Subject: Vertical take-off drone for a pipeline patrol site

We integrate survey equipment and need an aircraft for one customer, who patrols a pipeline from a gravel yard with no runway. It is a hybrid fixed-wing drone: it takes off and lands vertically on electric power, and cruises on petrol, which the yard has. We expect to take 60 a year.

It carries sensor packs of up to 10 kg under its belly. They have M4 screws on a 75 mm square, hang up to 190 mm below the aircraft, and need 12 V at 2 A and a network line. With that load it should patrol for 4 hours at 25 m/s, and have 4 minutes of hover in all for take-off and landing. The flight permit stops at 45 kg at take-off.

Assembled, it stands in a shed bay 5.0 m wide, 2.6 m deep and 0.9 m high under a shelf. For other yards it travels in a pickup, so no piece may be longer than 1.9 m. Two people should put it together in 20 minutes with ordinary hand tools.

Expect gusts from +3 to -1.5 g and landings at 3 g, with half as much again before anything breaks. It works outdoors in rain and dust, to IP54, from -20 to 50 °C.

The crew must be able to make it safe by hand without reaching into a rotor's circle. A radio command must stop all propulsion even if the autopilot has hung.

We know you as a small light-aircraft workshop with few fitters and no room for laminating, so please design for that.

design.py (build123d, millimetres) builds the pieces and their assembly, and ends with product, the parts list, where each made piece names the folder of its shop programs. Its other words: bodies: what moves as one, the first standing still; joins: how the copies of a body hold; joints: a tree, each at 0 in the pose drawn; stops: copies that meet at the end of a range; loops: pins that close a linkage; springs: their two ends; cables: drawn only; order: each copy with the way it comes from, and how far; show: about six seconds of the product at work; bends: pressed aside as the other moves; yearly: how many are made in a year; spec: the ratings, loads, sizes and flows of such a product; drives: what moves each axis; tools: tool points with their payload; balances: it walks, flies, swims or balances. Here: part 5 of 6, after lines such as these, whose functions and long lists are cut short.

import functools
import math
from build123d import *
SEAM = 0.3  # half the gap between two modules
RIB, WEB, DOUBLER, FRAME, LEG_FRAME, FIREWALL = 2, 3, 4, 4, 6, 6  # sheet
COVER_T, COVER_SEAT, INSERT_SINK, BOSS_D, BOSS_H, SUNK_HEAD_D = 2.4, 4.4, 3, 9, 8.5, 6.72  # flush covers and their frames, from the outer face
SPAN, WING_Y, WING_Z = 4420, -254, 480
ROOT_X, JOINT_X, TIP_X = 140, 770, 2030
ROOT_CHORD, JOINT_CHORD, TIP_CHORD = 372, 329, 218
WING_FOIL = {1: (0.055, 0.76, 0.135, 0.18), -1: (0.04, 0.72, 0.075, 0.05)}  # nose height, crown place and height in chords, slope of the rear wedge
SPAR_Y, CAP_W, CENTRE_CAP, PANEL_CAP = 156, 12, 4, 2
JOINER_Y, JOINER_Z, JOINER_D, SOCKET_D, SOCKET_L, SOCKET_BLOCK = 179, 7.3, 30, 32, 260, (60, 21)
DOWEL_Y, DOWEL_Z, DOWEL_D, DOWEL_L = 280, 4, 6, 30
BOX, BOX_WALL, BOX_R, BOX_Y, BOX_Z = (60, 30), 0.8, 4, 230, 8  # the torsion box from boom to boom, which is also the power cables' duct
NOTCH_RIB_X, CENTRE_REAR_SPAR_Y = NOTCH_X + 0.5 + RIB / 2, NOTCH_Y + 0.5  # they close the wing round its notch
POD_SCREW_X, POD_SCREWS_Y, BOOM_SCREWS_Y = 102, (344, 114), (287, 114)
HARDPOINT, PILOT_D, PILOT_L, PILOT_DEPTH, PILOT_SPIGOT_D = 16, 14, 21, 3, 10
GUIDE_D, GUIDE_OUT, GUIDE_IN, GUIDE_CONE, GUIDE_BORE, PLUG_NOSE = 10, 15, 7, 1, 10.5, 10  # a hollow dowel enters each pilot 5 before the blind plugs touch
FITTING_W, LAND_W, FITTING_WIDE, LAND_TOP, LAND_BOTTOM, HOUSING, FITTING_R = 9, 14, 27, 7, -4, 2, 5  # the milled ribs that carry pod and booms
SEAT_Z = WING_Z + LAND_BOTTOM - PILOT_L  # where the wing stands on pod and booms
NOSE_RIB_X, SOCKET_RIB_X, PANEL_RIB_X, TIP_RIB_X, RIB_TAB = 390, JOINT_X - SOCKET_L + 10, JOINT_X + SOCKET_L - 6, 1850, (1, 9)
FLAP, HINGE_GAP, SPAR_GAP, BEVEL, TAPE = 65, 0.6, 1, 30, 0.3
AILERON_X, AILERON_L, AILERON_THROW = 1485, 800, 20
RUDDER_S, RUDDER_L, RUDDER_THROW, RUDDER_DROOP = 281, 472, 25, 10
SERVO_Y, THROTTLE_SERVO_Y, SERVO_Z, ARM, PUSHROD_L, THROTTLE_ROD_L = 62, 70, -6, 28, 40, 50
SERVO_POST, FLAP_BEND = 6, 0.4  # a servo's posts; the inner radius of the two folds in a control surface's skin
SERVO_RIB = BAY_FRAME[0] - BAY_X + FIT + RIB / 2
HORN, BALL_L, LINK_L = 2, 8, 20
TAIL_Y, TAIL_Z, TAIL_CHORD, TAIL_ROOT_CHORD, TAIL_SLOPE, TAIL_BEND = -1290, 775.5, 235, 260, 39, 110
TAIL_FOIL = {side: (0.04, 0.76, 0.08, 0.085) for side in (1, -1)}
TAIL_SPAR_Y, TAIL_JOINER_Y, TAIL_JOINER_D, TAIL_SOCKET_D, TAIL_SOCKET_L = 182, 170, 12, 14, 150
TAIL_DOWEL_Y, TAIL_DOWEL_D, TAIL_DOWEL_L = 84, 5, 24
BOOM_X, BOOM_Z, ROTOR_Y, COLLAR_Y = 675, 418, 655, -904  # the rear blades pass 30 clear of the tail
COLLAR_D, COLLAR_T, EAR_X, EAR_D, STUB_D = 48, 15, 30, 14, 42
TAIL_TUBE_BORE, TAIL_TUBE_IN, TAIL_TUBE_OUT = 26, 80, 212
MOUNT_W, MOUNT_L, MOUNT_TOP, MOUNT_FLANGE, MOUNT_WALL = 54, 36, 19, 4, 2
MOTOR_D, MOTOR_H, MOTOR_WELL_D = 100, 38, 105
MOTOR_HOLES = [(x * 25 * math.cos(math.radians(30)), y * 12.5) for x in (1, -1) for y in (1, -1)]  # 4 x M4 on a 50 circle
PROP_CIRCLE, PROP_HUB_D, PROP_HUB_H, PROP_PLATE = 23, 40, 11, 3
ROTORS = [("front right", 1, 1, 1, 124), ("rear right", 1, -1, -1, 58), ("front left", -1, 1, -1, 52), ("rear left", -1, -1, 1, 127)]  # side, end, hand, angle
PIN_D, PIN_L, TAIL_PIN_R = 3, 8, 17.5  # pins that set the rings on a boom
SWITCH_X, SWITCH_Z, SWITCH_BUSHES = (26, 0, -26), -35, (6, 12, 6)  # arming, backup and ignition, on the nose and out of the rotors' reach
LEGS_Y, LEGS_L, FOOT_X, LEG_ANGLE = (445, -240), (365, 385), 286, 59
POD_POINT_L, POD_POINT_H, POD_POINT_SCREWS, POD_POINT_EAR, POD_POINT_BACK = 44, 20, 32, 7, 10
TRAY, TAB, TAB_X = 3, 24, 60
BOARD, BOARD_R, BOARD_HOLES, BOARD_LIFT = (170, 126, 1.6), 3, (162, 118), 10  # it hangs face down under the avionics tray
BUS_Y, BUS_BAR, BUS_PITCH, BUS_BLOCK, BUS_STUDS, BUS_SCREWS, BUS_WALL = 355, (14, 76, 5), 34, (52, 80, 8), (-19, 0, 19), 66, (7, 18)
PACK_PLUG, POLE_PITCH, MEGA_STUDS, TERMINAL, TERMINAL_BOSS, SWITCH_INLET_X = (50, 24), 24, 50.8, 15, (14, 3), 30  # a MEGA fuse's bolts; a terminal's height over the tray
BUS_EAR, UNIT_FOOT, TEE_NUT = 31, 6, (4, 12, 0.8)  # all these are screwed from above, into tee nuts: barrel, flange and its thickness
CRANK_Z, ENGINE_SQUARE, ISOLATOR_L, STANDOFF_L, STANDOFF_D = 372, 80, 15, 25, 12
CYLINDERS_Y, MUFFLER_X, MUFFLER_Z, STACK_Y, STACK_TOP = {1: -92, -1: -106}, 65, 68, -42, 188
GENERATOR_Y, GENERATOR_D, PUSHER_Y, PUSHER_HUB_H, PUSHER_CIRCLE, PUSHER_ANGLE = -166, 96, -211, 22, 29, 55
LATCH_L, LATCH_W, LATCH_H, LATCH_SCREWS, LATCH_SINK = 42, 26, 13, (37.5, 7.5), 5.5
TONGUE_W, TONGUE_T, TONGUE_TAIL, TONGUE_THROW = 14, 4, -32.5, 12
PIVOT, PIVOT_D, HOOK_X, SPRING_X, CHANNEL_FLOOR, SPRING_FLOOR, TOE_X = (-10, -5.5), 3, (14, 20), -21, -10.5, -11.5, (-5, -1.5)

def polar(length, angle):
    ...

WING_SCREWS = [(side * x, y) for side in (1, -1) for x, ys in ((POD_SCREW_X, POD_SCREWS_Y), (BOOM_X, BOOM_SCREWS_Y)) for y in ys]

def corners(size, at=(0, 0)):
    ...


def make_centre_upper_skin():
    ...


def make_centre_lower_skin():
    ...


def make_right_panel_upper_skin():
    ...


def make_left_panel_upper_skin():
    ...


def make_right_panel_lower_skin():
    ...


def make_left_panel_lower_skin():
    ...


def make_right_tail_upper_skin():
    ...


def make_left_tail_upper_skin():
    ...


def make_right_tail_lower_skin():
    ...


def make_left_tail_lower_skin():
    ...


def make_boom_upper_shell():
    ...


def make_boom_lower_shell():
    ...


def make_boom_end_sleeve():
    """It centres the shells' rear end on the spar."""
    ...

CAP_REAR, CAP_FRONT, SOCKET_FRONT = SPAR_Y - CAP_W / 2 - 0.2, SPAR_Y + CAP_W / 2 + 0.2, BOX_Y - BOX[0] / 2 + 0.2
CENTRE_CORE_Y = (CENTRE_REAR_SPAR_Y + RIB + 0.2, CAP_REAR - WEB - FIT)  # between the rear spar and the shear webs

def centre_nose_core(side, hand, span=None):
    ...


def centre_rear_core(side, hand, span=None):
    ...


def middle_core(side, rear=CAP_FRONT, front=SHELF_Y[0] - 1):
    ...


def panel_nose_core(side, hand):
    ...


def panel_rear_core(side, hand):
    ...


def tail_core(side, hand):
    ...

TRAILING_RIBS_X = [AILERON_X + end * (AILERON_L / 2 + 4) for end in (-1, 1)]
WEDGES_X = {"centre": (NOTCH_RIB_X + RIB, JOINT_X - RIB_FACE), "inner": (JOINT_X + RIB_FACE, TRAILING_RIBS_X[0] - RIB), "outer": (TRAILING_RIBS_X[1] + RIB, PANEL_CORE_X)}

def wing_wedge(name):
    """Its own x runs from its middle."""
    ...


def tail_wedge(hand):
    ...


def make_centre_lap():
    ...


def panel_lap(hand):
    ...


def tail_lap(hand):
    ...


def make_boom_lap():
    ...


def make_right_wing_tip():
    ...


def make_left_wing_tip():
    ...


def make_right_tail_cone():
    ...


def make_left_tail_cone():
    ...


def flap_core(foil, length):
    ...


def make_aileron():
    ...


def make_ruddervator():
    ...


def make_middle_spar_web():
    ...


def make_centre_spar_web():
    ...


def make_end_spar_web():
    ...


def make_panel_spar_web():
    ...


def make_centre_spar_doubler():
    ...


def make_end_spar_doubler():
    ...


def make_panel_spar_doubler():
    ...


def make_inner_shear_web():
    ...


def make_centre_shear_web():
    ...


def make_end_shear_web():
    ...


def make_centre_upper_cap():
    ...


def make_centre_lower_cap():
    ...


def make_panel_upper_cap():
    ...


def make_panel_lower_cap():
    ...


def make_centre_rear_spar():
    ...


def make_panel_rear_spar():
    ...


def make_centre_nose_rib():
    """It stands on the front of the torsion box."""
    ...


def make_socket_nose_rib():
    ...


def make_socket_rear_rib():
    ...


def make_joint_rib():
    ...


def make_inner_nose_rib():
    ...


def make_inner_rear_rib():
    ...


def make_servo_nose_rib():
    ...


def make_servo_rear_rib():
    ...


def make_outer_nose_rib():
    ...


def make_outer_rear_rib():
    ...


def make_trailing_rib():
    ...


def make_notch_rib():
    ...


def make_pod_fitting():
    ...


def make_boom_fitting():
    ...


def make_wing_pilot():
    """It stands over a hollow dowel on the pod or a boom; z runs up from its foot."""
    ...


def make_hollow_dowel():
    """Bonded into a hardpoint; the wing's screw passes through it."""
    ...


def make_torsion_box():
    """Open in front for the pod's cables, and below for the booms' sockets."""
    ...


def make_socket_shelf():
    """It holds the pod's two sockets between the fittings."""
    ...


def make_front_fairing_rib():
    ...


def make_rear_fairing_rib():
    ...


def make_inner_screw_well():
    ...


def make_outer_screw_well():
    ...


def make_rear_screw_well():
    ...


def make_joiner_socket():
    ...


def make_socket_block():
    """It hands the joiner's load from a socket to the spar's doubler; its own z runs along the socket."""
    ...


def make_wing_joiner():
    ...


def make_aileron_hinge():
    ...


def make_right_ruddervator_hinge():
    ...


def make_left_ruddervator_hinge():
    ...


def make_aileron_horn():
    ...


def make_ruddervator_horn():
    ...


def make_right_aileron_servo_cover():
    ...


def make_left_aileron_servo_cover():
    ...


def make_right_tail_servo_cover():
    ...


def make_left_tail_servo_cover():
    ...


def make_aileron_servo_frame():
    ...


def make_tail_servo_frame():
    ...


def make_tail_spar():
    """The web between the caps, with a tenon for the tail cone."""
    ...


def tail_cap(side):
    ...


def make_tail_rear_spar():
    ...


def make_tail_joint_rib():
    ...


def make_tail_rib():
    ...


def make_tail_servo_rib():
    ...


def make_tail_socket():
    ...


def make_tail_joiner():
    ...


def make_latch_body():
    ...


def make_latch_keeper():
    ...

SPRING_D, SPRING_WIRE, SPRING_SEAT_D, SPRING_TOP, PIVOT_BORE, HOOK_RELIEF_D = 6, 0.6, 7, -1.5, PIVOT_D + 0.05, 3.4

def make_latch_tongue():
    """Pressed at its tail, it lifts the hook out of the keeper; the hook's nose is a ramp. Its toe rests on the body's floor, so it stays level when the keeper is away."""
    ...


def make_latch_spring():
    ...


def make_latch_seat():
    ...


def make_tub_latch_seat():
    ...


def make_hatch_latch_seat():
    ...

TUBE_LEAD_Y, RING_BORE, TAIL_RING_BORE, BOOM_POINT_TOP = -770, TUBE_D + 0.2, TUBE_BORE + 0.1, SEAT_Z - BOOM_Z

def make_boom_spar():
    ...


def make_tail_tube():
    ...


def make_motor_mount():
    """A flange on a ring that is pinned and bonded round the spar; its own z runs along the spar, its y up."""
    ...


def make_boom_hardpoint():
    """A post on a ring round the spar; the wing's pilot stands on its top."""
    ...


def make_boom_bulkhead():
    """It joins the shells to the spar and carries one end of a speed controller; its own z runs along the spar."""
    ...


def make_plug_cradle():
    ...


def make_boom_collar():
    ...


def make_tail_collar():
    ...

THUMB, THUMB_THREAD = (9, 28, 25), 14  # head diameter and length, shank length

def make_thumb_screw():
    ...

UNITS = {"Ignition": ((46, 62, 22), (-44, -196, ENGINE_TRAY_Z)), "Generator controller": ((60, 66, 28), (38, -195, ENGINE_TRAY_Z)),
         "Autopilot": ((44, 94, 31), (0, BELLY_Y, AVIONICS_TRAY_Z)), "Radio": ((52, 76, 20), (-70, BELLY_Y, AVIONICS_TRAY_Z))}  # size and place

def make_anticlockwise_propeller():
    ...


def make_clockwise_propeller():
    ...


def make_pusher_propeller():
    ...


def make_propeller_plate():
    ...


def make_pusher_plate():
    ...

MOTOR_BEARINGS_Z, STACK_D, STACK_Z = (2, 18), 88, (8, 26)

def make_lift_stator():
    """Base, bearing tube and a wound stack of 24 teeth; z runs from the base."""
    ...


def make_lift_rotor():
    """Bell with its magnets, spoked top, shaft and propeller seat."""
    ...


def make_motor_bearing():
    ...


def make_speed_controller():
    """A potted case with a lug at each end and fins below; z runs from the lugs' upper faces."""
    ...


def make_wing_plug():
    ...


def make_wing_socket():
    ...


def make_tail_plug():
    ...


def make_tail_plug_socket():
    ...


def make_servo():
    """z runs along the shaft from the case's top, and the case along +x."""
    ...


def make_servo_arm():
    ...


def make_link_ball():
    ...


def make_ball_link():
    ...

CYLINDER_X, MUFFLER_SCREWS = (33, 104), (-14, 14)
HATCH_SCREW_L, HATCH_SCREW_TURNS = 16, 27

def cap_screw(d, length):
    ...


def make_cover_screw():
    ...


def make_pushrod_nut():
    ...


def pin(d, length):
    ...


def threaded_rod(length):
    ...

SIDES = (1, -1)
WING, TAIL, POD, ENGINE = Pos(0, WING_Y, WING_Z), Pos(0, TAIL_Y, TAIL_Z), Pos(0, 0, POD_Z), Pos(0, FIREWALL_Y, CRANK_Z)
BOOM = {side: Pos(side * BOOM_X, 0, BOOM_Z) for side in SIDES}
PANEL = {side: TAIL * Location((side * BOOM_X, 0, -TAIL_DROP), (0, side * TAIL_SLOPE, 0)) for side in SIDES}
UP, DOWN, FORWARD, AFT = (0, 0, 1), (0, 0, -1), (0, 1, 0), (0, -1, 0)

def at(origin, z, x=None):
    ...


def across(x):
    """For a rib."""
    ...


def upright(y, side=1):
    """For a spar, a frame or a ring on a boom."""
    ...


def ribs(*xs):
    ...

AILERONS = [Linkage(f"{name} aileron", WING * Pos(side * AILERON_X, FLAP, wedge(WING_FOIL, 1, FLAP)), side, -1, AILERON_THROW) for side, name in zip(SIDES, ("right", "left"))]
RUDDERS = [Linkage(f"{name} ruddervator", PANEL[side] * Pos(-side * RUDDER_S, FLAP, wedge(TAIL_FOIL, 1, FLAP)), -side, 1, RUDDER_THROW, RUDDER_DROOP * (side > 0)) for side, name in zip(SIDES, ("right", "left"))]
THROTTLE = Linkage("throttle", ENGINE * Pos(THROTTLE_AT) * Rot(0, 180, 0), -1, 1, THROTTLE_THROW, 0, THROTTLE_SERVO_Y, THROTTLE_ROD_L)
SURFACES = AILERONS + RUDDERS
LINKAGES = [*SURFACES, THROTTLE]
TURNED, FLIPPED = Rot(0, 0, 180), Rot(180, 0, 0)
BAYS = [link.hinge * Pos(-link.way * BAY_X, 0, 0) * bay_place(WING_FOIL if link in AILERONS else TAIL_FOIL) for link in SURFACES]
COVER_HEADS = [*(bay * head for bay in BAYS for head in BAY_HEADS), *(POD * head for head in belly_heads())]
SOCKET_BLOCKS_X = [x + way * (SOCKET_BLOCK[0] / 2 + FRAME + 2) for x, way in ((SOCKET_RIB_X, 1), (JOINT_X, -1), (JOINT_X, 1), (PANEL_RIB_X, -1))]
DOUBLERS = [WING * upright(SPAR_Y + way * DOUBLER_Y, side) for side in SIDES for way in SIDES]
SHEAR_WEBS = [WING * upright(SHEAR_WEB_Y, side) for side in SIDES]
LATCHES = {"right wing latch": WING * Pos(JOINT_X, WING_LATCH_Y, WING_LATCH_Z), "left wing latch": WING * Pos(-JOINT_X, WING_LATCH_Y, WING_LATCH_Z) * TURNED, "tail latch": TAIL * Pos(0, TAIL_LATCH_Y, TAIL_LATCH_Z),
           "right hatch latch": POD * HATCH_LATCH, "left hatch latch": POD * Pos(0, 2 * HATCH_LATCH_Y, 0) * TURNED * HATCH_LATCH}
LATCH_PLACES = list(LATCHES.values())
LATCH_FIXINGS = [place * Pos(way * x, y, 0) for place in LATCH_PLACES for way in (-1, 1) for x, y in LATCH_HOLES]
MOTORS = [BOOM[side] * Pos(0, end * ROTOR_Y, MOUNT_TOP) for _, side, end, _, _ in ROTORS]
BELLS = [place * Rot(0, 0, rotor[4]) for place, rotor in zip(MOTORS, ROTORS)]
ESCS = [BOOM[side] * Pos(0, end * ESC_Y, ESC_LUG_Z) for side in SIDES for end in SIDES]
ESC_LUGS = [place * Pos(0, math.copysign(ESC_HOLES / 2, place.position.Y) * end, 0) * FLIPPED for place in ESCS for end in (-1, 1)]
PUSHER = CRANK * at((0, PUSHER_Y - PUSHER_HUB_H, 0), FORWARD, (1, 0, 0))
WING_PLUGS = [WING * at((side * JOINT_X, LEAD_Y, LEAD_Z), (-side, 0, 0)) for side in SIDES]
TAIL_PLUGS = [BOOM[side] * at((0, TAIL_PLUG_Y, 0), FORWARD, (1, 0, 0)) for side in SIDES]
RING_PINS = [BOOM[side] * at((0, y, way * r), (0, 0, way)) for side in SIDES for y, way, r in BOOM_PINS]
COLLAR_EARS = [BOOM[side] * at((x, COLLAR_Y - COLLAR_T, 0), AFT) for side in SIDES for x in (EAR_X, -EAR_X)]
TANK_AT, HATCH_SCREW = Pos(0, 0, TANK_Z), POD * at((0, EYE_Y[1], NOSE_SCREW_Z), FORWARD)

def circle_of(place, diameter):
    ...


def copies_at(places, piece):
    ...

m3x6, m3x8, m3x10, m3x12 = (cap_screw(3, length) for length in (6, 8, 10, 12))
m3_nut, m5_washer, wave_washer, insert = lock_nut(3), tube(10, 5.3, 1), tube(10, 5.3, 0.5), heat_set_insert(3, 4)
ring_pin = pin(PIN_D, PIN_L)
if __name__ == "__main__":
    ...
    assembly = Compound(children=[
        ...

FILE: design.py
        PUSHER * make_pusher_propeller(),  # Pusher propeller-1
        PUSHER * FLIPPED * make_pusher_plate(),  # Pusher plate-1
        *copies_at(circle_of(PUSHER * FLIPPED * Pos(0, 0, PROP_PLATE), PUSHER_CIRCLE), cap_screw(5, 35)),  # Pusher screw with thread lock

        WING * make_centre_upper_skin(),  # Centre wing upper skin-1
        WING * make_centre_lower_skin(),  # Centre wing lower skin-1
        WING * centre_nose_core(1, 1),  # Right centre upper nose core-1
        WING * centre_rear_core(1, 1),  # Right centre upper rear core-1
        WING * centre_nose_core(-1, 1),  # Right centre lower nose core-1
        WING * centre_rear_core(-1, 1),  # Right centre lower rear core-1
        WING * centre_nose_core(1, -1),  # Left centre upper nose core-1
        WING * centre_rear_core(1, -1),  # Left centre upper rear core-1
        WING * centre_nose_core(-1, -1),  # Left centre lower nose core-1
        WING * centre_rear_core(-1, -1),  # Left centre lower rear core-1
        WING * centre_nose_core(-1, 1, "end"),  # Right end nose core-1
        WING * centre_rear_core(-1, 1, "end"),  # Right end rear core-1
        WING * centre_nose_core(-1, -1, "end"),  # Left end nose core-1
        WING * centre_rear_core(-1, -1, "end"),  # Left end rear core-1
        WING * middle_core(1),  # Middle core-1
        WING * middle_core(-1),  # Middle lower nose core-1
        WING * middle_core(-1, CENTRE_CORE_Y[0], CAP_REAR),  # Middle lower rear core-1
        *copies_at([WING * Pos(side * sum(WEDGES_X["centre"]) / 2, 0, 0) for side in SIDES], wing_wedge("centre")),  # Centre trailing core
        WING * make_centre_lap(),  # Centre nose tape-1
        WING * upright(SPAR_Y) * make_middle_spar_web(),  # Middle spar web-1
        *copies_at([WING * upright(SPAR_Y, side) for side in SIDES], make_centre_spar_web()),  # Centre spar web
        *copies_at([WING * upright(SPAR_Y, side) for side in SIDES], make_end_spar_web()),  # End spar web
        *copies_at(DOUBLERS, make_centre_spar_doubler()),  # Centre spar doubler
        *copies_at(DOUBLERS, make_end_spar_doubler()),  # End spar doubler
        *copies_at(SHEAR_WEBS, make_inner_shear_web()),  # Inner shear web
        *copies_at(SHEAR_WEBS, make_centre_shear_web()),  # Centre shear web
        *copies_at(SHEAR_WEBS, make_end_shear_web()),  # End shear web
        WING * upright(SPAR_Y) * make_centre_upper_cap(),  # Centre upper cap-1
        WING * upright(SPAR_Y) * make_centre_lower_cap(),  # Centre lower cap-1
        WING * upright(CENTRE_REAR_SPAR_Y + RIB / 2) * make_centre_rear_spar(),  # Centre rear spar-1
        WING * make_torsion_box(),  # Torsion box-1
        *copies_at(ribs(POD_SCREW_X), make_pod_fitting()),  # Pod fitting
        *copies_at(ribs(BOOM_X), make_boom_fitting()),  # Boom fitting
        WING * make_socket_shelf(),  # Socket shelf-1
        WING * upright(ROOT_CHORD - RIB / 2) * make_front_fairing_rib(),  # Front fairing rib-1
        WING * upright(CENTRE_REAR_SPAR_Y + RIB / 2) * make_rear_fairing_rib(),  # Rear fairing rib-1
        *copies_at(ribs(NOTCH_RIB_X), make_notch_rib()),  # Notch rib
        *copies_at(ribs(SOCKET_RIB_X), make_socket_nose_rib()),  # Socket nose rib
        *copies_at(ribs(SOCKET_RIB_X), make_socket_rear_rib()),  # Socket rear rib
        *copies_at(ribs(NOSE_RIB_X), make_centre_nose_rib()),  # Centre nose rib
        *copies_at(ribs(JOINT_X - SEAM - FRAME / 2, JOINT_X + SEAM + FRAME / 2), make_joint_rib()),  # Joint rib
        *copies_at([WING * Pos(x, y, LAND_BOTTOM - PILOT_L) for x, y in WING_SCREWS], make_wing_pilot()),  # Wing pilot
        *copies_at([Pos(x, WING_Y + y, SEAT_Z - GUIDE_IN) for x, y in WING_SCREWS], make_hollow_dowel()),  # Hollow dowel
        *copies_at([WING * Pos(place) for place in WING_SCREWS[0::4]], make_inner_screw_well()),  # Inner screw well
        *copies_at([WING * Pos(place) for place in WING_SCREWS[2::4]], make_outer_screw_well()),  # Outer screw well
        *copies_at([WING * Pos(place) for place in WING_SCREWS[1::2]], make_rear_screw_well()),  # Rear screw well
        *copies_at([WING * Pos(x, y, LAND_TOP) for x, y in WING_SCREWS], cap_screw(6, 50)),  # Wing screw with locking patch
        *copies_at([WING * at((side * (JOINT_X + way * SEAM), JOINER_Y, JOINER_Z), (side * way, 0, 0)) for way in SIDES for side in SIDES], make_joiner_socket()),  # Joiner socket
        *copies_at([place * Pos(JOINER_Y, JOINER_Z, 0) for place in ribs(*SOCKET_BLOCKS_X)], make_socket_block()),  # Socket block
        *copies_at([WING * at((side * (JOINT_X - SOCKET_L), JOINER_Y, JOINER_Z), (side, 0, 0)) for side in SIDES], make_wing_joiner()),  # Wing joiner
        *copies_at([WING * at((side * (JOINT_X - DOWEL_L / 2), DOWEL_Y, DOWEL_Z), (side, 0, 0)) for side in SIDES], pin(DOWEL_D, DOWEL_L)),  # Wing dowel
        *copies_at(WING_PLUGS, make_wing_plug()),  # Wing plug
        *copies_at(WING_PLUGS, make_wing_socket()),  # Wing socket
        WING * make_right_panel_upper_skin(),  # Right wing upper skin-1
        WING * make_right_panel_lower_skin(),  # Right wing lower skin-1
        WING * make_left_panel_upper_skin(),  # Left wing upper skin-1
        WING * make_left_panel_lower_skin(),  # Left wing lower skin-1
        WING * panel_nose_core(1, 1),  # Right wing upper nose core-1
        WING * panel_rear_core(1, 1),  # Right wing upper rear core-1
        WING * panel_nose_core(-1, 1),  # Right wing lower nose core-1
        WING * panel_rear_core(-1, 1),  # Right wing lower rear core-1
        WING * panel_nose_core(1, -1),  # Left wing upper nose core-1
        WING * panel_rear_core(1, -1),  # Left wing upper rear core-1
        WING * panel_nose_core(-1, -1),  # Left wing lower nose core-1
        WING * panel_rear_core(-1, -1),  # Left wing lower rear core-1
        *copies_at([WING * Pos(side * sum(WEDGES_X["inner"]) / 2, 0, 0) for side in SIDES], wing_wedge("inner")),  # Inner trailing core
        *copies_at([WING * Pos(side * sum(WEDGES_X["outer"]) / 2, 0, 0) for side in SIDES], wing_wedge("outer")),  # Outer trailing core
        WING * panel_lap(1),  # Right wing nose tape-1
        WING * panel_lap(-1),  # Left wing nose tape-1
        WING * Pos(TIP_X, 0, 0) * make_right_wing_tip(),  # Right wing tip-1
        WING * Pos(-TIP_X, 0, 0) * make_left_wing_tip(),  # Left wing tip-1
        *copies_at([WING * upright(SPAR_Y, side) for side in SIDES], make_panel_spar_web()),  # Panel spar web
        *copies_at(DOUBLERS, make_panel_spar_doubler()),  # Panel spar doubler
        *copies_at([WING * upright(SPAR_Y, side) for side in SIDES], make_panel_upper_cap()),  # Panel upper cap
        *copies_at([WING * upright(SPAR_Y, side) for side in SIDES], make_panel_lower_cap()),  # Panel lower cap
        *copies_at([WING * upright(FLAP + SPAR_GAP + RIB / 2, side) for side in SIDES], make_panel_rear_spar()),  # Panel rear spar
        *copies_at(ribs(PANEL_RIB_X), make_inner_nose_rib()),  # Inner nose rib
        *copies_at(ribs(PANEL_RIB_X), make_inner_rear_rib()),  # Inner rear rib
        *copies_at(ribs(AILERON_X + SERVO_RIB), make_servo_nose_rib()),  # Servo nose rib
        *copies_at(ribs(AILERON_X + SERVO_RIB), make_servo_rear_rib()),  # Servo rear rib
        *copies_at(ribs(TIP_RIB_X), make_outer_nose_rib()),  # Outer nose rib
        *copies_at(ribs(TIP_RIB_X), make_outer_rear_rib()),  # Outer rear rib
        *copies_at(ribs(*TRAILING_RIBS_X), make_trailing_rib()),  # Trailing rib
        *copies_at([link.surface for link in AILERONS], make_aileron()),  # Aileron
        *copies_at([link.surface for link in AILERONS], flap_core(WING_FOIL, AILERON_L)),  # Aileron core
        *copies_at([link.surface * across(0) for link in AILERONS], make_aileron_horn()),  # Aileron horn
        *copies_at([link.hinge for link in AILERONS], make_aileron_hinge()),  # Aileron hinge

        TAIL * make_right_tail_upper_skin(),  # Right tail upper skin-1
        TAIL * make_right_tail_lower_skin(),  # Right tail lower skin-1
        TAIL * make_left_tail_upper_skin(),  # Left tail upper skin-1
        TAIL * make_left_tail_lower_skin(),  # Left tail lower skin-1
        TAIL * tail_core(1, 1),  # Right tail upper core-1
        TAIL * tail_core(-1, 1),  # Right tail lower core-1
        TAIL * tail_core(1, -1),  # Left tail upper core-1
        TAIL * tail_core(-1, -1),  # Left tail lower core-1
        TAIL * tail_wedge(1),  # Right tail trailing core-1
        TAIL * tail_wedge(-1),  # Left tail trailing core-1
        TAIL * tail_lap(1),  # Right tail nose tape-1
        TAIL * tail_lap(-1),  # Left tail nose tape-1
        BOOM[1] * Pos(0, TAIL_Y, 0) * make_right_tail_cone(),  # Right tail cone-1
        BOOM[-1] * Pos(0, TAIL_Y, 0) * make_left_tail_cone(),  # Left tail cone-1
        *copies_at([TAIL * upright(TAIL_SPAR_Y, side) for side in SIDES], make_tail_spar()),  # Tail spar
        *copies_at([TAIL * upright(TAIL_SPAR_Y, side) for side in SIDES], tail_cap(1)),  # Tail upper cap
        *copies_at([TAIL * upright(TAIL_SPAR_Y, side) for side in SIDES], tail_cap(-1)),  # Tail lower cap
        *copies_at([TAIL * upright(FLAP + SPAR_GAP + RIB / 2, side) for side in SIDES], make_tail_rear_spar()),  # Tail rear spar
        *copies_at([TAIL * across(side * (SEAM + FRAME / 2)) for side in SIDES], make_tail_joint_rib()),  # Tail joint rib
        *copies_at([place for side in SIDES for place in (TAIL * across(side * (TAIL_SOCKET_L - 6)), PANEL[side] * across(-side * (RUDDER_S + RUDDER_L / 2 - 30)))], make_tail_rib()),  # Tail rib
        *copies_at([PANEL[side] * across(-side * (RUDDER_S + SERVO_RIB)) for side in SIDES], make_tail_servo_rib()),  # Tail servo rib
        *copies_at([TAIL * at((side * SEAM, TAIL_JOINER_Y, 0), (side, 0, 0)) for side in SIDES], make_tail_socket()),  # Tail socket
        TAIL * at((-TAIL_SOCKET_L, TAIL_JOINER_Y, 0), (1, 0, 0)) * make_tail_joiner(),  # Tail joiner-1
        TAIL * at((-TAIL_DOWEL_L / 2, TAIL_DOWEL_Y, 0), (1, 0, 0)) * pin(TAIL_DOWEL_D, TAIL_DOWEL_L),  # Tail dowel-1
        *copies_at([link.surface for link in RUDDERS], make_ruddervator()),  # Ruddervator
        *copies_at([link.surface for link in RUDDERS], flap_core(TAIL_FOIL, RUDDER_L)),  # Ruddervator core
        *copies_at([link.surface * across(0) for link in RUDDERS], make_ruddervator_horn()),  # Ruddervator horn
        RUDDERS[0].hinge * make_right_ruddervator_hinge(),  # Right ruddervator hinge-1
        RUDDERS[1].hinge * make_left_ruddervator_hinge(),  # Left ruddervator hinge-1
        *copies_at([BOOM[side] * upright(COLLAR_Y + TAIL_TUBE_IN) for side in SIDES], make_tail_tube()),  # Tail tube
        *copies_at([BOOM[side] * upright(COLLAR_Y) for side in SIDES], make_tail_collar()),  # Tail collar
        *copies_at([BOOM[side] * at((0, COLLAR_Y - COLLAR_T + PIN_L / 2, -TAIL_PIN_R), AFT) for side in SIDES], ring_pin),  # Collar pin
        *copies_at(TAIL_PLUGS, make_tail_plug()),  # Tail plug
        *copies_at(COLLAR_EARS, wave_washer),  # Thumb screw washer
        *copies_at([place * Pos(0, 0, 0.5) for place in COLLAR_EARS], make_thumb_screw()),  # Thumb screw

        *copies_at(BAYS[:2], make_aileron_servo_frame()),  # Aileron servo frame
        *copies_at(BAYS[2:], make_tail_servo_frame()),  # Tail servo frame
        BAYS[0] * make_right_aileron_servo_cover(),  # Right aileron servo cover-1
        BAYS[1] * make_left_aileron_servo_cover(),  # Left aileron servo cover-1
        BAYS[2] * make_right_tail_servo_cover(),  # Right tail servo cover-1
        BAYS[3] * make_left_tail_servo_cover(),  # Left tail servo cover-1
        *copies_at([head * Pos(0, 0, -INSERT_SINK) for head in COVER_HEADS], insert),  # Cover insert
        *copies_at(COVER_HEADS, make_cover_screw()),  # Cover screw with locking patch
        *copies_at([link.servo for link in LINKAGES], make_servo()),  # Servo
        *copies_at([link.arm for link in LINKAGES], make_servo_arm()),  # Servo arm
        *copies_at([lug * Pos(0, 0, 2) for link in LINKAGES for lug in link.lugs], cap_screw(3, 14)),  # Servo screw
        *copies_at([lug * Pos(0, 0, -SERVO_POST) * FLIPPED for link in LINKAGES for lug in link.lugs], m3_nut),  # Servo nut
        *copies_at([link.rod for link in SURFACES], threaded_rod(PUSHROD_L)),  # Pushrod
        THROTTLE.rod * threaded_rod(THROTTLE_ROD_L),  # Throttle pushrod-1
        *copies_at([place for link in LINKAGES for place in link.links], make_ball_link()),  # Ball link
        *copies_at([place * at((LINK_L, 0, 0), (1, 0, 0)) for link in LINKAGES for place in link.links], make_pushrod_nut()),  # Pushrod nut
        *copies_at([eye for link in LINKAGES for eye in link.eyes], make_link_ball()),  # Link ball
        *copies_at([eye * Pos(0, 0, BALL_L / 2) for eye in [*(link.eyes[0] for link in LINKAGES), THROTTLE.eyes[1]]], m3x12),  # Arm screw with thread lock
        *copies_at([link.eyes[1] * Pos(0, 0, BALL_L / 2) for link in SURFACES], cap_screw(3, 16)),  # Horn screw
        *copies_at([link.eyes[1] * Pos(0, 0, -BALL_L / 2 - HORN) * FLIPPED for link in SURFACES], m3_nut),  # Horn nut

        *copies_at(LATCH_PLACES, make_latch_body()),  # Latch body
        *copies_at(LATCH_PLACES, make_latch_tongue()),  # Latch tongue
        *copies_at(LATCH_PLACES, make_latch_keeper()),  # Latch keeper
        *copies_at([place * Pos(SPRING_X, 0, SPRING_FLOOR) for place in LATCH_PLACES], make_latch_spring()),  # Latch spring
        *copies_at([place * at((PIVOT[0], -12, PIVOT[1]), FORWARD) for place in LATCH_PLACES], pin(PIVOT_D, 24)),  # Latch pin
        *copies_at([place * Rot(0, 0, turn) for place in LATCH_PLACES[:3] for turn in (180, 0)], make_latch_seat()),  # Latch seat
        *copies_at(LATCH_PLACES[3:], make_tub_latch_seat()),  # Tub latch seat
        *copies_at(LATCH_PLACES[3:], make_hatch_latch_seat()),  # Hatch latch seat
        *copies_at([place * Pos(0, 0, -LATCH_H) for place in LATCH_FIXINGS], insert),  # Latch insert
        *copies_at([place * Pos(0, 0, -LATCH_SINK) for place in LATCH_FIXINGS], m3x12),  # Latch screw with locking patch

        *copies_at(BOOM.values(), make_boom_upper_shell()),  # Boom upper shell
        *copies_at(BOOM.values(), make_boom_lower_shell()),  # Boom lower shell
        *copies_at(BOOM.values(), make_boom_end_sleeve()),  # Boom end sleeve
        *copies_at(BOOM.values(), make_boom_lap()),  # Boom seam tape
        *copies_at(BOOM.values(), make_boom_spar()),  # Boom spar
        *copies_at(RING_PINS, ring_pin),  # Ring pin
        *copies_at([BOOM[side] * upright(WING_Y + y) for side in SIDES for y in BOOM_SCREWS_Y], make_boom_hardpoint()),  # Boom hardpoint
        *copies_at([Pos(lug.position.X, 0, BOOM_Z) * upright(lug.position.Y) for lug in ESC_LUGS], make_boom_bulkhead()),  # Boom bulkhead
        *copies_at([BOOM[side] * Pos(0, WING_Y + BOX_Y, 0) for side in SIDES], make_plug_cradle()),  # Plug cradle
        *copies_at([BOOM[side] * upright(COLLAR_Y + COLLAR_T) for side in SIDES], make_boom_collar()),  # Boom collar
        *copies_at(TAIL_PLUGS, make_tail_plug_socket()),  # Tail plug socket
        *copies_at(ESCS, make_speed_controller()),  # Speed controller
        *copies_at(ESC_LUGS, insert),  # Controller insert
        *copies_at([lug * Pos(0, 0, 3) for lug in ESC_LUGS], m3x8),  # Controller screw with locking patch
        *copies_at([BOOM[side] * upright(end * ROTOR_Y) for side in SIDES for end in SIDES], make_motor_mount()),  # Motor mount
        *copies_at(MOTORS, make_lift_stator()),  # Lift motor stator
        *copies_at(BELLS, make_lift_rotor()),  # Lift motor rotor
        *copies_at([place * Pos(0, 0, z) for place in MOTORS for z in MOTOR_BEARINGS_Z], make_motor_bearing()),  # Lift motor bearing
        *copies_at([place * Pos(x, y, -MOUNT_FLANGE) * FLIPPED for place in MOTORS for x, y in MOTOR_HOLES], cap_screw(4, 12)),  # Motor screw with thread lock
        *copies_at([place * Pos(0, 0, MOTOR_H) for place, rotor in zip(BELLS, ROTORS) if rotor[3] > 0], make_anticlockwise_propeller()),  # Anticlockwise propeller
        *copies_at([place * Pos(0, 0, MOTOR_H) for place, rotor in zip(BELLS, ROTORS) if rotor[3] < 0], make_clockwise_propeller()),  # Clockwise propeller
        *copies_at([place * Pos(0, 0, MOTOR_H + PROP_HUB_H) for place in BELLS], make_propeller_plate()),  # Propeller plate
        *copies_at([hole for place in BELLS for hole in circle_of(place * Pos(0, 0, MOTOR_H + PROP_HUB_H + PROP_PLATE), PROP_CIRCLE)], cap_screw(4, 20)),  # Propeller screw with thread lock
    ])


# ---- The product

PAINT, BLACK_ANODISED, PLY, ALU, PRINTED = "#c4c6cc paint", "black anodised aluminium", "plywood", "aluminium 6061-T6", "PA12"


def made(material, finish, *names, **more):
    return {name: {"folder": name.lower().replace(" ", "_"), "material": material, "finish": finish, **more} for name in names}


def standard(size, *names):
    return {name: {"bought": size} for name in names}


def bought(name, finish, grams, **more):
    return {"bought": name, "finish": finish, "grams": grams, **more}


def carbon(name, grams):
    return bought(name, "#1c1c1e plastic", grams, material="carbon fibre epoxy")


def thread(d, start, end, male=False):
    return {"male": male, "d": d, "pitch": {3: 0.5, 4: 0.7, 5: 0.8, 6: 1}[d], "from": list(start), "to": list(end)}


def tapped(d, points, top, bottom):
    return [thread(d, (x, y, top), (x, y, bottom)) for x, y in points]


def unit(name, description, finish, grams):
    w, length, _ = UNITS[name][0]
    return {name: bought(description, finish, grams, threads=tapped(3, corners((w - 10, length - 10)), 0, 8))}


def terminals(*xs):
    return tapped(6, [(x, 0) for x in xs], TERMINAL, TERMINAL - 10)


def ring(diameter):
    return [polar(diameter / 2, 45 + 90 * k) for k in range(4)]


ENGINE_NAME = "70 cm3 two-stroke opposed twin petrol engine 5 kW with brushless starter motor and generator, Hall pickup and air filter"
MOTOR_NAME = "brushless outrunner motor 8818, 130 rpm/V, 44.4 V, 3.6 kW, sensorless, IP55"
SERVO_NAME = "digital PWM servo 7.4 V 2.4 N m, steel gears 300:1, magnetic encoder, IP67"
LINK_NAME, POWER_NAME, PACK_PLUG_NAME = "M3 ball link", "keyed blind-mate connector 200 A with 10 signal pins of 5 A, floating contacts", "keyed anti-spark battery connector 350 A"
CORES = {**{f"{hand} {part} core": grams for hand in ("Right", "Left") for part, grams in (
             ("centre upper nose", 17), ("centre upper rear", 5), ("centre lower nose", 14.5), ("centre lower rear", 4), ("end nose", 1.5), ("end rear", 0.5), ("tail upper", 8), ("tail lower", 8),
             ("wing upper nose", 18), ("wing upper rear", 14.5), ("wing lower nose", 18), ("wing lower rear", 14.5))},
         "Middle core": 4.5, "Middle lower nose core": 4.5, "Middle lower rear core": 1.5}
WEDGES = {"Centre trailing core": 23, "Inner trailing core": 5.5, "Outer trailing core": 2.5, "Right tail trailing core": 3, "Left tail trailing core": 3}
LAPS = {"Centre nose tape": 10, "Boom seam tape": 20, **{f"{hand} {name} tape": grams for hand in ("Right", "Left") for name, grams in (("wing nose", 8), ("tail nose", 4), ("pod seam", 4))}}
LEG_SOCKETS, RAIL_HANGERS = ([f"{end} {hand} {piece}" for end in ("Front", "Rear") for hand in ("right", "left")] for piece in ("leg socket", "rail hanger"))
pieces = {
    **made("PET", PAINT, "Pod tub"),  # petrol-proof: it holds the tank, the filler and the vent
    **made("PC", PAINT, "Pod deck", "Hatch", "Aileron", "Ruddervator", "Centre wing upper skin", "Centre wing lower skin", "Boom upper shell", "Boom lower shell",
           *(f"{hand} {part} {face} skin" for hand in ("Right", "Left") for part in ("wing", "tail") for face in ("upper", "lower"))),
    **made(PRINTED, PAINT, "Right wing tip", "Left wing tip", "Right tail cone", "Left tail cone", "Boom end sleeve", "Antenna radome", "Antenna recess", "Belly cover", "Right saddle rail", "Left saddle rail",
           "Air inlet", "Air outlet", "Hatch eye", *RAIL_HANGERS, *LEG_SOCKETS,
           *(f"{hand} {part} servo cover" for hand in ("Right", "Left") for part in ("aileron", "tail"))),
    **made(PRINTED, "dark grey plastic", "Latch seat", "Tub latch seat", "Hatch latch seat", "Boom bulkhead", "Plug cradle", "Pod plug cradle", "Bus block", "Bus cover", "Socket block", "Firewall ring", "Belly frame", "Aileron servo frame", "Tail servo frame",
           "Inner screw well", "Outer screw well", "Rear screw well", "Front saddle rail", "Rear saddle rail", "Nose bracket"),
    **made(PLY, "#55565a paint", "Firewall"), **made(PLY, PAINT, "Notch rib", "Centre rear spar", "Panel rear spar", "Tail rear spar", "Joint rib", "Tail joint rib", "Trailing rib", "Front fairing rib", "Rear fairing rib"),
    **made(PLY, PLY, "Hatch sill", "Sill ledge", "Seal ledge", "Front leg frame", "Rear leg frame", "Rear wing frame", "Front wing frame", "Hatch frame", "Nose frame", "Engine tray", "Tank tray", "Avionics tray", "Battery tray",
           "Front tank cradle", "Rear tank cradle", "Hatch hoop", "Throttle servo plate", "Middle spar web", "Centre spar web", "End spar web", "Panel spar web", "Socket shelf", "Centre nose rib", "Tail spar", "Tail rib", "Tail servo rib",
           *(f"{bay} spar doubler" for bay in ("Centre", "End", "Panel")), *(f"{bay} shear web" for bay in ("Inner", "Centre", "End")),
           *(f"{station} {part} rib" for station in ("Socket", "Inner", "Servo", "Outer") for part in ("nose", "rear"))),
    **made("phenolic laminate", "black plastic", "Aileron horn", "Ruddervator horn"),
    **made(ALU, BLACK_ANODISED, "Pod fitting", "Boom fitting", "Wing pilot", "Hollow dowel", "Motor mount", "Tail collar", "Latch body", "Latch keeper", "Latch tongue", "Propeller plate", "Pusher plate", "Payload rail"),
    **made(ALU, BLACK_ANODISED, "Boom collar", threads=tapped(5, [(EAR_X, 0), (-EAR_X, 0)], COLLAR_T, 0)),
    **made(ALU, BLACK_ANODISED, "Engine standoff", threads=tapped(5, [(0, 0)], STANDOFF_L, 0)),
    **made(ALU, BLACK_ANODISED, "Pod hardpoint", threads=[*tapped(6, [(0, 0)], -GUIDE_IN, -POD_POINT_H),
           *(thread(5, (x, -POD_POINT_BACK, -POD_POINT_H / 2), (x, POD_POINT_EAR - POD_POINT_BACK, -POD_POINT_H / 2)) for x in (POD_POINT_SCREWS / 2, -POD_POINT_SCREWS / 2))]),
    **made(ALU, BLACK_ANODISED, "Boom hardpoint", threads=[thread(6, (0, BOOM_POINT_TOP - GUIDE_IN, 0), (0, RING_BORE / 2, 0))]),
    **made("stainless steel 303", "blackened steel", "Thumb screw", threads=[thread(5, (0, 0, THUMB_THREAD - THUMB[2]), (0, 0, -THUMB[2]), True)]),
    **made("stainless steel 304", "stainless steel", "Latch spring"),
    **made("HDPE", "white plastic", "Fuel tank"),
    **made("copper", "tin", "Bus bar", threads=tapped(6, [(0, y) for y in BUS_STUDS], BUS_BAR[2], 0)),
    **made("PET", "clear", "Vapour wall"),
    **made("FR4", "green plastic", "Regulator board"),
    **made("rubber EPDM", "#b0b2b8 rubber", "Foot"), **made("rubber NBR", "black rubber", "Rod flap", "Right lane seal", "Left lane seal"),
    "Centre upper cap": carbon("pultruded carbon strip 12 x 4", 114), "Centre lower cap": carbon("pultruded carbon strip 12 x 4", 114),
    "Panel upper cap": carbon("pultruded carbon strip 12 x 2", 46), "Panel lower cap": carbon("pultruded carbon strip 12 x 2", 46),
    "Tail upper cap": carbon("pultruded carbon strip 8 x 0.5", 4.6), "Tail lower cap": carbon("pultruded carbon strip 8 x 0.5", 4.6),
    **{name: bought(f"tapered flat-oval carbon tube 26 x 14 to 20 x 10, wall 1.5, {length} long, drilled by its maker", PAINT, grams, material="carbon fibre epoxy")
       for name, length, grams in zip(("Front leg", "Rear leg"), LEGS_L, (48, 51))},
    "Torsion box": carbon("braided carbon box tube 60 x 30 x 0.8, plies at 45 degrees, cut to length and slotted by its maker", 289),
    "Joiner socket": carbon("carbon tube 32 x 30, bore +0.05/0", 39), "Wing joiner": carbon("carbon tube 29.9 x 27, fibres mostly lengthwise, ground 0/-0.05, ends chamfered", 105),
    "Boom spar": carbon("high-modulus carbon tube 30 x 28, bore +0.05/0, cut to length, drilled and slotted by its maker", 228),
    "Tail tube": carbon("carbon tube 27.9 x 26, ground 0/-0.05, ends chamfered", 36), "Tail socket": carbon("carbon tube 14 x 12, bore +0.05/0", 9), "Tail joiner": carbon("carbon tube 11.9 x 9, ground 0/-0.05, ends chamfered", 22),
    **{name: bought("PVC core foam sheet 4 thick, 38 kg/m3, cut to size", "#d8c890 plastic", grams, material="foam") for name, grams in CORES.items()},
    **{name: bought("PVC core foam trailing-edge stock, 38 kg/m3, cut to length", "#d8c890 plastic", grams, material="foam") for name, grams in WEDGES.items()},
    **{name: bought("PVC core foam trailing-edge stock, 38 kg/m3, cut to length", PAINT, grams, material="foam") for name, grams in (("Aileron core", 13), ("Ruddervator core", 6))},
    **{name: bought("woven glass tape 20 wide, 163 g/m2, laid in epoxy", "white fabric", grams, material="fabric", flexible=True) for name, grams in LAPS.items()},
    **{name: bought("aramid hinge tape 20 wide", "#c4c6cc plastic", grams, material="fabric", flexible=True) for name, grams in (("Aileron hinge", 6), ("Right ruddervator hinge", 4), ("Left ruddervator hinge", 4))},
    **{name: bought(f"hook-and-loop strap 20 x {length}", "black fabric", grams, material="fabric", flexible=True) for name, length, grams in (("Tank strap", 900, 14), ("Battery strap", 550, 9), ("Backup strap", 180, 3))},
    "Engine crankcase": bought(ENGINE_NAME, "aluminium", 1150),
    "Engine crankshaft": bought(ENGINE_NAME, BLACK_ANODISED, 720, threads=[thread(5, (x, PUSHER_Y, z), (x, PUSHER_Y + 13, z)) for x, z in ring(PUSHER_CIRCLE)]),
    "Engine cylinder": bought(ENGINE_NAME, "#18181a paint", 330, threads=tapped(5, [(MUFFLER_X, y) for y in MUFFLER_SCREWS], 33, 21)),
    "Spark plug cap": bought(ENGINE_NAME, "#3a1616 rubber", 35), "Air filter": bought(ENGINE_NAME, "black plastic", 40), "Air filter lid": bought(ENGINE_NAME, "aluminium", 15),
    "Throttle lever": bought(ENGINE_NAME, "blackened steel", 10, threads=tapped(3, [(ARM, 0)], 1, -2)),
    "Right muffler": bought("muffler for a 35 cm3 cylinder, right", "#18181a paint", 110), "Left muffler": bought("muffler for a 35 cm3 cylinder, left", "#18181a paint", 115),
    "Engine isolator": bought("rubber bobbin mount 20 x 15 M5", "black rubber", 15, threads=[thread(5, (0, 0, 0), (0, 0, -15), True), thread(5, (0, 0, ISOLATOR_L), (0, 0, ISOLATOR_L + 10), True)]),
    "Payload isolator": bought("two-piece rubber mount 16 x 8 M5 with steel sleeve and cap, one half", "black rubber", 3),
    "Pusher propeller": bought("two-blade wooden pusher propeller 22.5 x 11", "#a06a3c paint", 125, material="beech"),
    "Anticlockwise propeller": carbon("two-blade carbon propeller 28 x 12 CCW", 85), "Clockwise propeller": carbon("two-blade carbon propeller 28 x 12 CW", 85),
    "Lift motor stator": bought(MOTOR_NAME, BLACK_ANODISED, 390, threads=tapped(4, MOTOR_HOLES, 0, 9)),
    "Lift motor rotor": bought(MOTOR_NAME, BLACK_ANODISED, 240, threads=tapped(4, ring(PROP_CIRCLE), MOTOR_H, MOTOR_H - 9)),
    "Lift motor bearing": bought(MOTOR_NAME, "steel", 16),
    "Speed controller": bought("potted PWM speed controller 120 A, 6 to 14 S, with input capacitors and heat sink", BLACK_ANODISED, 105),
    "Servo": bought(SERVO_NAME, BLACK_ANODISED, 40), "Servo arm": bought(SERVO_NAME, "aluminium", 4, threads=tapped(3, [(ARM, 0)], 1, -2)),
    "Ball link": bought(LINK_NAME, "black plastic", 1, threads=[thread(3, (LINK_L, 0, 0), (9, 0, 0))]), "Link ball": bought(LINK_NAME, "stainless steel", 1),
    "Lift battery": bought("lithium-polymer battery 6S 22.2 V 16 Ah 25C with protection board and thermistor", "#26303c plastic", 1880),
    "Backup battery": bought("lithium-polymer backup battery 4S 14.8 V 1 Ah 30C with protection board and thermistor", "#26303c plastic", 110),
    **unit("Ignition", "twin CDI ignition module 12 V 1 A", "aluminium", 130), **unit("Generator controller", "starter-generator controller and 12S charger 50 V 500 W, fan-cooled, with starter enable input", BLACK_ANODISED, 190),
    **unit("Autopilot", "autopilot 5 V 3 W with damped inertial units, barometer, airspeed sensor, 14 PWM outputs and heading from two GNSS receivers", "#d06a1e plastic", 85), **unit("Radio", "data and video link 12 V 10 W with built-in antennas", BLACK_ANODISED, 110),
    "Main fuse": bought("MEGA fuse 400 A 70 V in its screw-down holder", "black plastic", 70, threads=terminals(MEGA_STUDS / 2, -MEGA_STUDS / 2)),
    "Generator fuse": bought("MAXI blade fuse 40 A 58 V in its screw-down holder", "black plastic", 35), "Board fuse": bought("blade fuse 10 A 58 V in its screw-down holder", "black plastic", 12),
    "Power switch": bought("solid-state power switch 60 V 400 A with precharge, current sensor, two unswitched taps, and inputs for a switch and a radio stop", BLACK_ANODISED, 160, threads=terminals(SWITCH_INLET_X)),
    "Tee nut": bought("pronged tee nut DIN 1624 M3", "steel", 1, threads=tapped(3, [(0, 0)], TRAY - 0.2, -TEE_NUT[2])),
    "Lug boot": bought("terminal boot for a 25 mm2 lug", "black rubber", 3, material="rubber EPDM"),
    "Bay fan": bought("ball-bearing fan 40 x 40 x 20, 12 V 0.2 A, 15 m3/h, IP68", "black plastic", 30), "Duct gauze": bought("woven stainless gauze disc 38, 0.5 mesh", "stainless steel", 1),
    "Hatch screw with locking patch": bought("knurled thumb screw DIN 653 M4 x 16", "stainless steel", 7, threads=[thread(4, (0, 0, 0), (0, 0, -HATCH_SCREW_L), True)]),
    **{name: bought(f"self-adhesive closed-cell polyethylene foam pad 30 x 70 x {t}", "black rubber", grams, material="foam") for name, t, grams in (("Rear tank pad", 7, 1), ("Front tank pad", 25, 3))},
    "Satellite antenna": bought("moving-baseline GNSS receiver with patch antenna 5 V", "white plastic", 45),
    "Pitot tube": bought("pitot-static tube 8 x 270", "aluminium", 22),
    "Tank bung": bought("expanding petrol tank stopper with felt pickup filter, roll-over vent valve and three nipples for 3 mm hose", "black rubber", 42, material="rubber NBR"),
    **{name: bought(description, BLACK_ANODISED, grams, threads=[{"male": True, "d": 12, "pitch": 1, "from": [0, 0, 5], "to": [0, 0, -1]}]) for name, description, grams in (
        ("Filler valve", "self-closing fuel filler valve M12 x 1 with elbow for 3 mm hose", 10), ("Vent outlet", "fuel vent M12 x 1 with flame gauze and elbow for 3 mm hose", 6), ("Payload socket", "sealed 8-pin panel socket M12 x 1, 2 A", 10))},
    "Flank nut": bought("aluminium panel nut M12 x 1", "aluminium", 1, threads=[{"male": False, "d": 12, "pitch": 1, "from": [0, 0, 0], "to": [0, 0, 3]}]),
    "Heat shield": bought("self-adhesive aluminised glass-cloth heat shield 50 x 1", "aluminium", 2),
    **{name: bought("self-adhesive closed-cell EPDM foam strip 6 x 3", "black rubber", 2, material="foam") for name in ("Hatch seal", "Sill seal", "Right saddle seal", "Left saddle seal", "Front saddle seal", "Rear saddle seal")},
    **{name: bought("self-adhesive closed-cell NBR foam strip 6 x 3, petrol-proof", "black rubber", 1, material="foam") for name in ("Tank bay seal", "Cradle pad")},
    "Cable grommet": bought("cable grommet 11 x 5", "black rubber", 1, material="rubber NBR"),
    "Power plug": bought(POWER_NAME + ", plug", "black plastic", 20), "Power socket": bought(POWER_NAME + ", socket", "#d8b020 plastic", 24),
    "Pack plug": bought(PACK_PLUG_NAME + ", plug", "black plastic", 26), "Pack socket": bought(PACK_PLUG_NAME + ", screw-down socket", "#d8b020 plastic", 32),
    "Wing plug": bought("keyed 4-pin plug 12 mm 5 A", "black plastic", 4), "Wing socket": bought("keyed 4-pin socket 12 mm 5 A", "black plastic", 4),
    "Tail plug": bought("keyed 4-pin plug 26 mm 5 A", "black plastic", 8), "Tail plug socket": bought("keyed 4-pin socket 28 mm 5 A", "black plastic", 8),
    "Main lug": bought("crimp lug 25 mm2 M6", "tin", 9), "Cable lug": bought("crimp lug 16 mm2 M6", "tin", 6), "Board spacer": bought("hexagon spacer M3 x 10", "aluminium", 1, threads=tapped(3, [(0, 0)], BOARD_LIFT, 0)),
    **{name: bought(f"sealed locking toggle switch 28 V {amperes} A with M{d} bush", "black plastic", grams, threads=[{"male": True, "d": d, "pitch": 0.75, "from": [0, 0, -1], "to": [0, 0, d / 2 + 3]}])
       for name, amperes, d, grams in (("Arming and ignition switch", 5, SWITCH_BUSHES[0], 6), ("Backup switch", 20, SWITCH_BUSHES[1], 22))},
    "Backup switch nut": bought("panel nut M12 x 0.75", "nickel", 2, threads=[{"male": False, "d": 12, "pitch": 0.75, "from": [0, 0, 0], "to": [0, 0, 3]}]),
    "Switch nut": bought("panel nut M6 x 0.75", "nickel", 0.5, threads=[{**thread(6, (0, 0, 0), (0, 0, 2.5)), "pitch": 0.75}]),
    **standard(f"ROD M3x{PUSHROD_L}", "Pushrod"), **standard(f"ROD M3x{THROTTLE_ROD_L}", "Throttle pushrod"),
    **standard("INSERT M3x4", "Bus insert", "Latch insert", "Controller insert", "Cover insert", "Fan insert"), **standard("INSERT M4x8", "Firewall insert", "Bracket insert"), **standard("INSERT M5x8", "Hanger insert"), **standard("CLINCH M4", "Clinch nut"),
    **standard("ISO10642 M3x8", "Cover screw with locking patch"), **standard("ISO4762 M3x14", "Servo screw"), **standard("ISO7089 M4", "Firewall washer"), **standard("DIN137 M5", "Thumb screw washer"), **standard("DIN137 M6", "Lug washer"),
    **standard("ISO2338 6x30", "Wing dowel"), **standard("ISO2338 5x24", "Tail dowel"), **standard("ISO2338 3x24", "Latch pin"), **standard("ISO2338 3x8", "Ring pin", "Collar pin"),
    **standard("ISO4762 M3x6", "Board screw with locking patch", "Bus cover screw with locking patch"), **standard("ISO4762 M3x8", "Spacer screw with locking patch", "Controller screw with locking patch"), **standard("ISO4762 M3x10", "Unit screw with locking patch", "Bus screw with locking patch", "Tray screw with locking patch"),
    **standard("ISO4762 M3x12", "Arm screw with thread lock", "Latch screw with locking patch"), **standard("ISO4762 M3x16", "Horn screw"), **standard("ISO4762 M4x12", "Motor screw with thread lock"), **standard("ISO4762 M4x14", "Firewall screw with locking patch"), **standard("ISO4762 M4x20", "Propeller screw with thread lock"),
    **standard("ISO4762 M3x25", "Fan screw with locking patch"), **standard("ISO4762 M6x10", "Lug screw"), **standard("ISO4762 M5x12", "Frame screw with locking patch"), **standard("ISO4762 M5x25", "Rail screw with locking patch"),
    **standard("ISO4762 M5x16", "Engine screw with thread lock"), **standard("ISO4762 M5x35", "Pusher screw with thread lock"), **standard("ISO4762 M3x35", "Leg screw"),
    **standard("ISO4762 M5x50", "Muffler screw with thread lock"), **standard("ISO4762 M6x50", "Wing screw with locking patch"), **standard("ISO4032 M3", "Pushrod nut"),
    **standard("ISO10511 M3", "Servo nut", "Horn nut", "Leg nut"), **standard("ISO7040 M5", "Isolator nut"), **standard("ISO7089 M5", "Frame washer", "Isolator washer"),
}


def n(piece, *numbers):
    """Names of copies."""
    return [f"{piece}-{k}" for k in numbers or (1,)]


def lot(piece, k, size):
    """The k-th lot of that many copies, counted from 0."""
    return n(piece, *range(k * size + 1, (k + 1) * size + 1))


def xyz(v):
    return [round(c, 4) for c in Vector(v)]


def way_of(place, way=UP):
    return (place * Pos(way)).position - place.position


joins, bodies, joints, loops, stops, springs, drives = [], {"frame": []}, [], [], [], [], []


def bond(copies, to, how="glue"):
    joins.extend([a, b, how] for a in copies for b in to)


def put(copies, way, travel=40, on=(), how="glue"):
    """A step of the order; on: what the copies are bonded to as they go in."""
    bond(copies, on, how)
    return {"put": list(copies), "from": xyz(Vector(way).normalized()), "travel": travel}


def group(name, steps, way=None, travel=40):
    """Steps that are done aside, and the step that brings their result in."""
    return [{"group": name, "steps": steps}, put([f"@{name}"], way, travel) if way else {"put": [f"@{name}"]}]


def start(*copies):
    return {"put": list(copies)}


def hinge(name, on, moves, place, axis, copies, **more):
    bodies[moves] = copies
    joints.append({"name": name, "type": "hinge", "on": on, "moves": moves, "at": xyz(place.position), "axis": xyz(axis), **more})


# Rotors, pusher and linkages
PROPELLERS = [n("Anticlockwise propeller", 1), n("Clockwise propeller", 1), n("Clockwise propeller", 2), n("Anticlockwise propeller", 2)]
for k, (name, _, _, hand, _) in enumerate(ROTORS):
    hinge(f"{name} rotor", "frame", f"{name} rotor", MOTORS[k], (0, 0, hand), n("Lift motor rotor", k + 1) + PROPELLERS[k] + n("Propeller plate", k + 1) + lot("Propeller screw with thread lock", k, 4))
    drives.append({"joint": f"{name} rotor", "by": [f"Lift motor stator-{k + 1}", f"Lift motor rotor-{k + 1}"], "rated": 4, "peak": 7, "speed": 30000})
hinge("pusher", "frame", "pusher", PUSHER, FORWARD, n("Engine crankshaft") + n("Pusher propeller") + n("Pusher plate") + lot("Pusher screw with thread lock", 0, 4))
drives.append({"joint": "pusher", "by": ["Engine crankcase-1", "Engine crankshaft-1"], "rated": 5, "peak": 7, "speed": 45000})
FLAPS = [n(piece, k) + n(f"{piece} core", k) + n(f"{piece} horn", k) for piece in ("Aileron", "Ruddervator") for k in (1, 2)]
RODS = [*lot("Pushrod", 0, 4), "Throttle pushrod-1"]
COVERS = [f"{hand} {part} servo cover-1" for part in ("aileron", "tail") for hand in ("Right", "Left")]
TAPES = ["Aileron hinge-1", "Aileron hinge-2", "Right ruddervator hinge-1", "Left ruddervator hinge-1"]
for k, link in enumerate(LINKAGES):
    travel = [-link.throw - link.angle, link.throw - link.angle]
    if link is THROTTLE:
        hinge(link.name, "frame", link.name, link.hinge, link.axis, ["Throttle lever-1", "Link ball-10", "Arm screw with thread lock-6"], range=travel)
    else:
        hinge(link.name, "frame", link.name, link.hinge, link.axis, FLAPS[k] + n("Link ball", 2 * k + 2) + n("Horn screw", k + 1) + n("Horn nut", k + 1), range=travel, flexes=TAPES[k])
    hinge(f"{link.name} servo", "frame", f"{link.name} servo arm", link.arm, link.axis, n("Servo arm", k + 1) + n("Link ball", 2 * k + 1) + n("Arm screw with thread lock", k + 1), range=travel)
    hinge(f"{link.name} pushrod", f"{link.name} servo arm", f"{link.name} pushrod", link.eyes[0], link.axis, [RODS[k]] + lot("Ball link", k, 2) + lot("Pushrod nut", k, 2))
    loops.append({"between": [f"{link.name} pushrod", link.name], "at": xyz(link.eyes[1].position), "axis": xyz(link.axis)})  # both ends are ball joints that move in one plane
    drives.append({"joint": f"{link.name} servo", "by": [f"Servo-{k + 1}", f"Servo arm-{k + 1}"], "rated": 1.2, "peak": 2.4, "speed": 400})

# Latches and hatch
for k, (name, place) in enumerate(LATCHES.items()):
    tongue = f"Latch tongue-{k + 1}"
    hinge(name, "frame", f"{name} tongue", place * Pos(PIVOT[0], 0, PIVOT[1]), way_of(place, AFT), [tongue], range=[0, TONGUE_THROW])
    stops += [{"joint": name, "at": angle, "between": [tongue, f"Latch body-{k + 1}"]} for angle in (0, TONGUE_THROW)]
    springs.append({"copy": f"Latch spring-{k + 1}", "from": ["frame", xyz((place * Pos(SPRING_X, 0, SPRING_FLOOR)).position)], "to": [f"{name} tongue", xyz((place * Pos(SPRING_X, 0, SPRING_TOP)).position)]})
bodies["hatch screw"] = n("Hatch screw with locking patch")
joints.append({"name": "hatch screw", "type": "screw", "on": "frame", "moves": "hatch screw", "at": xyz(HATCH_SCREW.position), "axis": list(FORWARD), "pitch": 0.7, "range": [0, 360 * HATCH_SCREW_TURNS], "comes_out": True})
stops.append({"joint": "hatch screw", "at": 0, "between": ["Hatch screw with locking patch-1", "Hatch eye-1"]})
bodies["hatch"] = n("Hatch") + n("Hatch hoop") + n("Hatch eye") + lot("Hatch latch seat", 0, 2) + n("Latch keeper", 4, 5) + n("Latch insert", 15, 16, 19, 20) + n("Latch screw with locking patch", 15, 16, 19, 20)
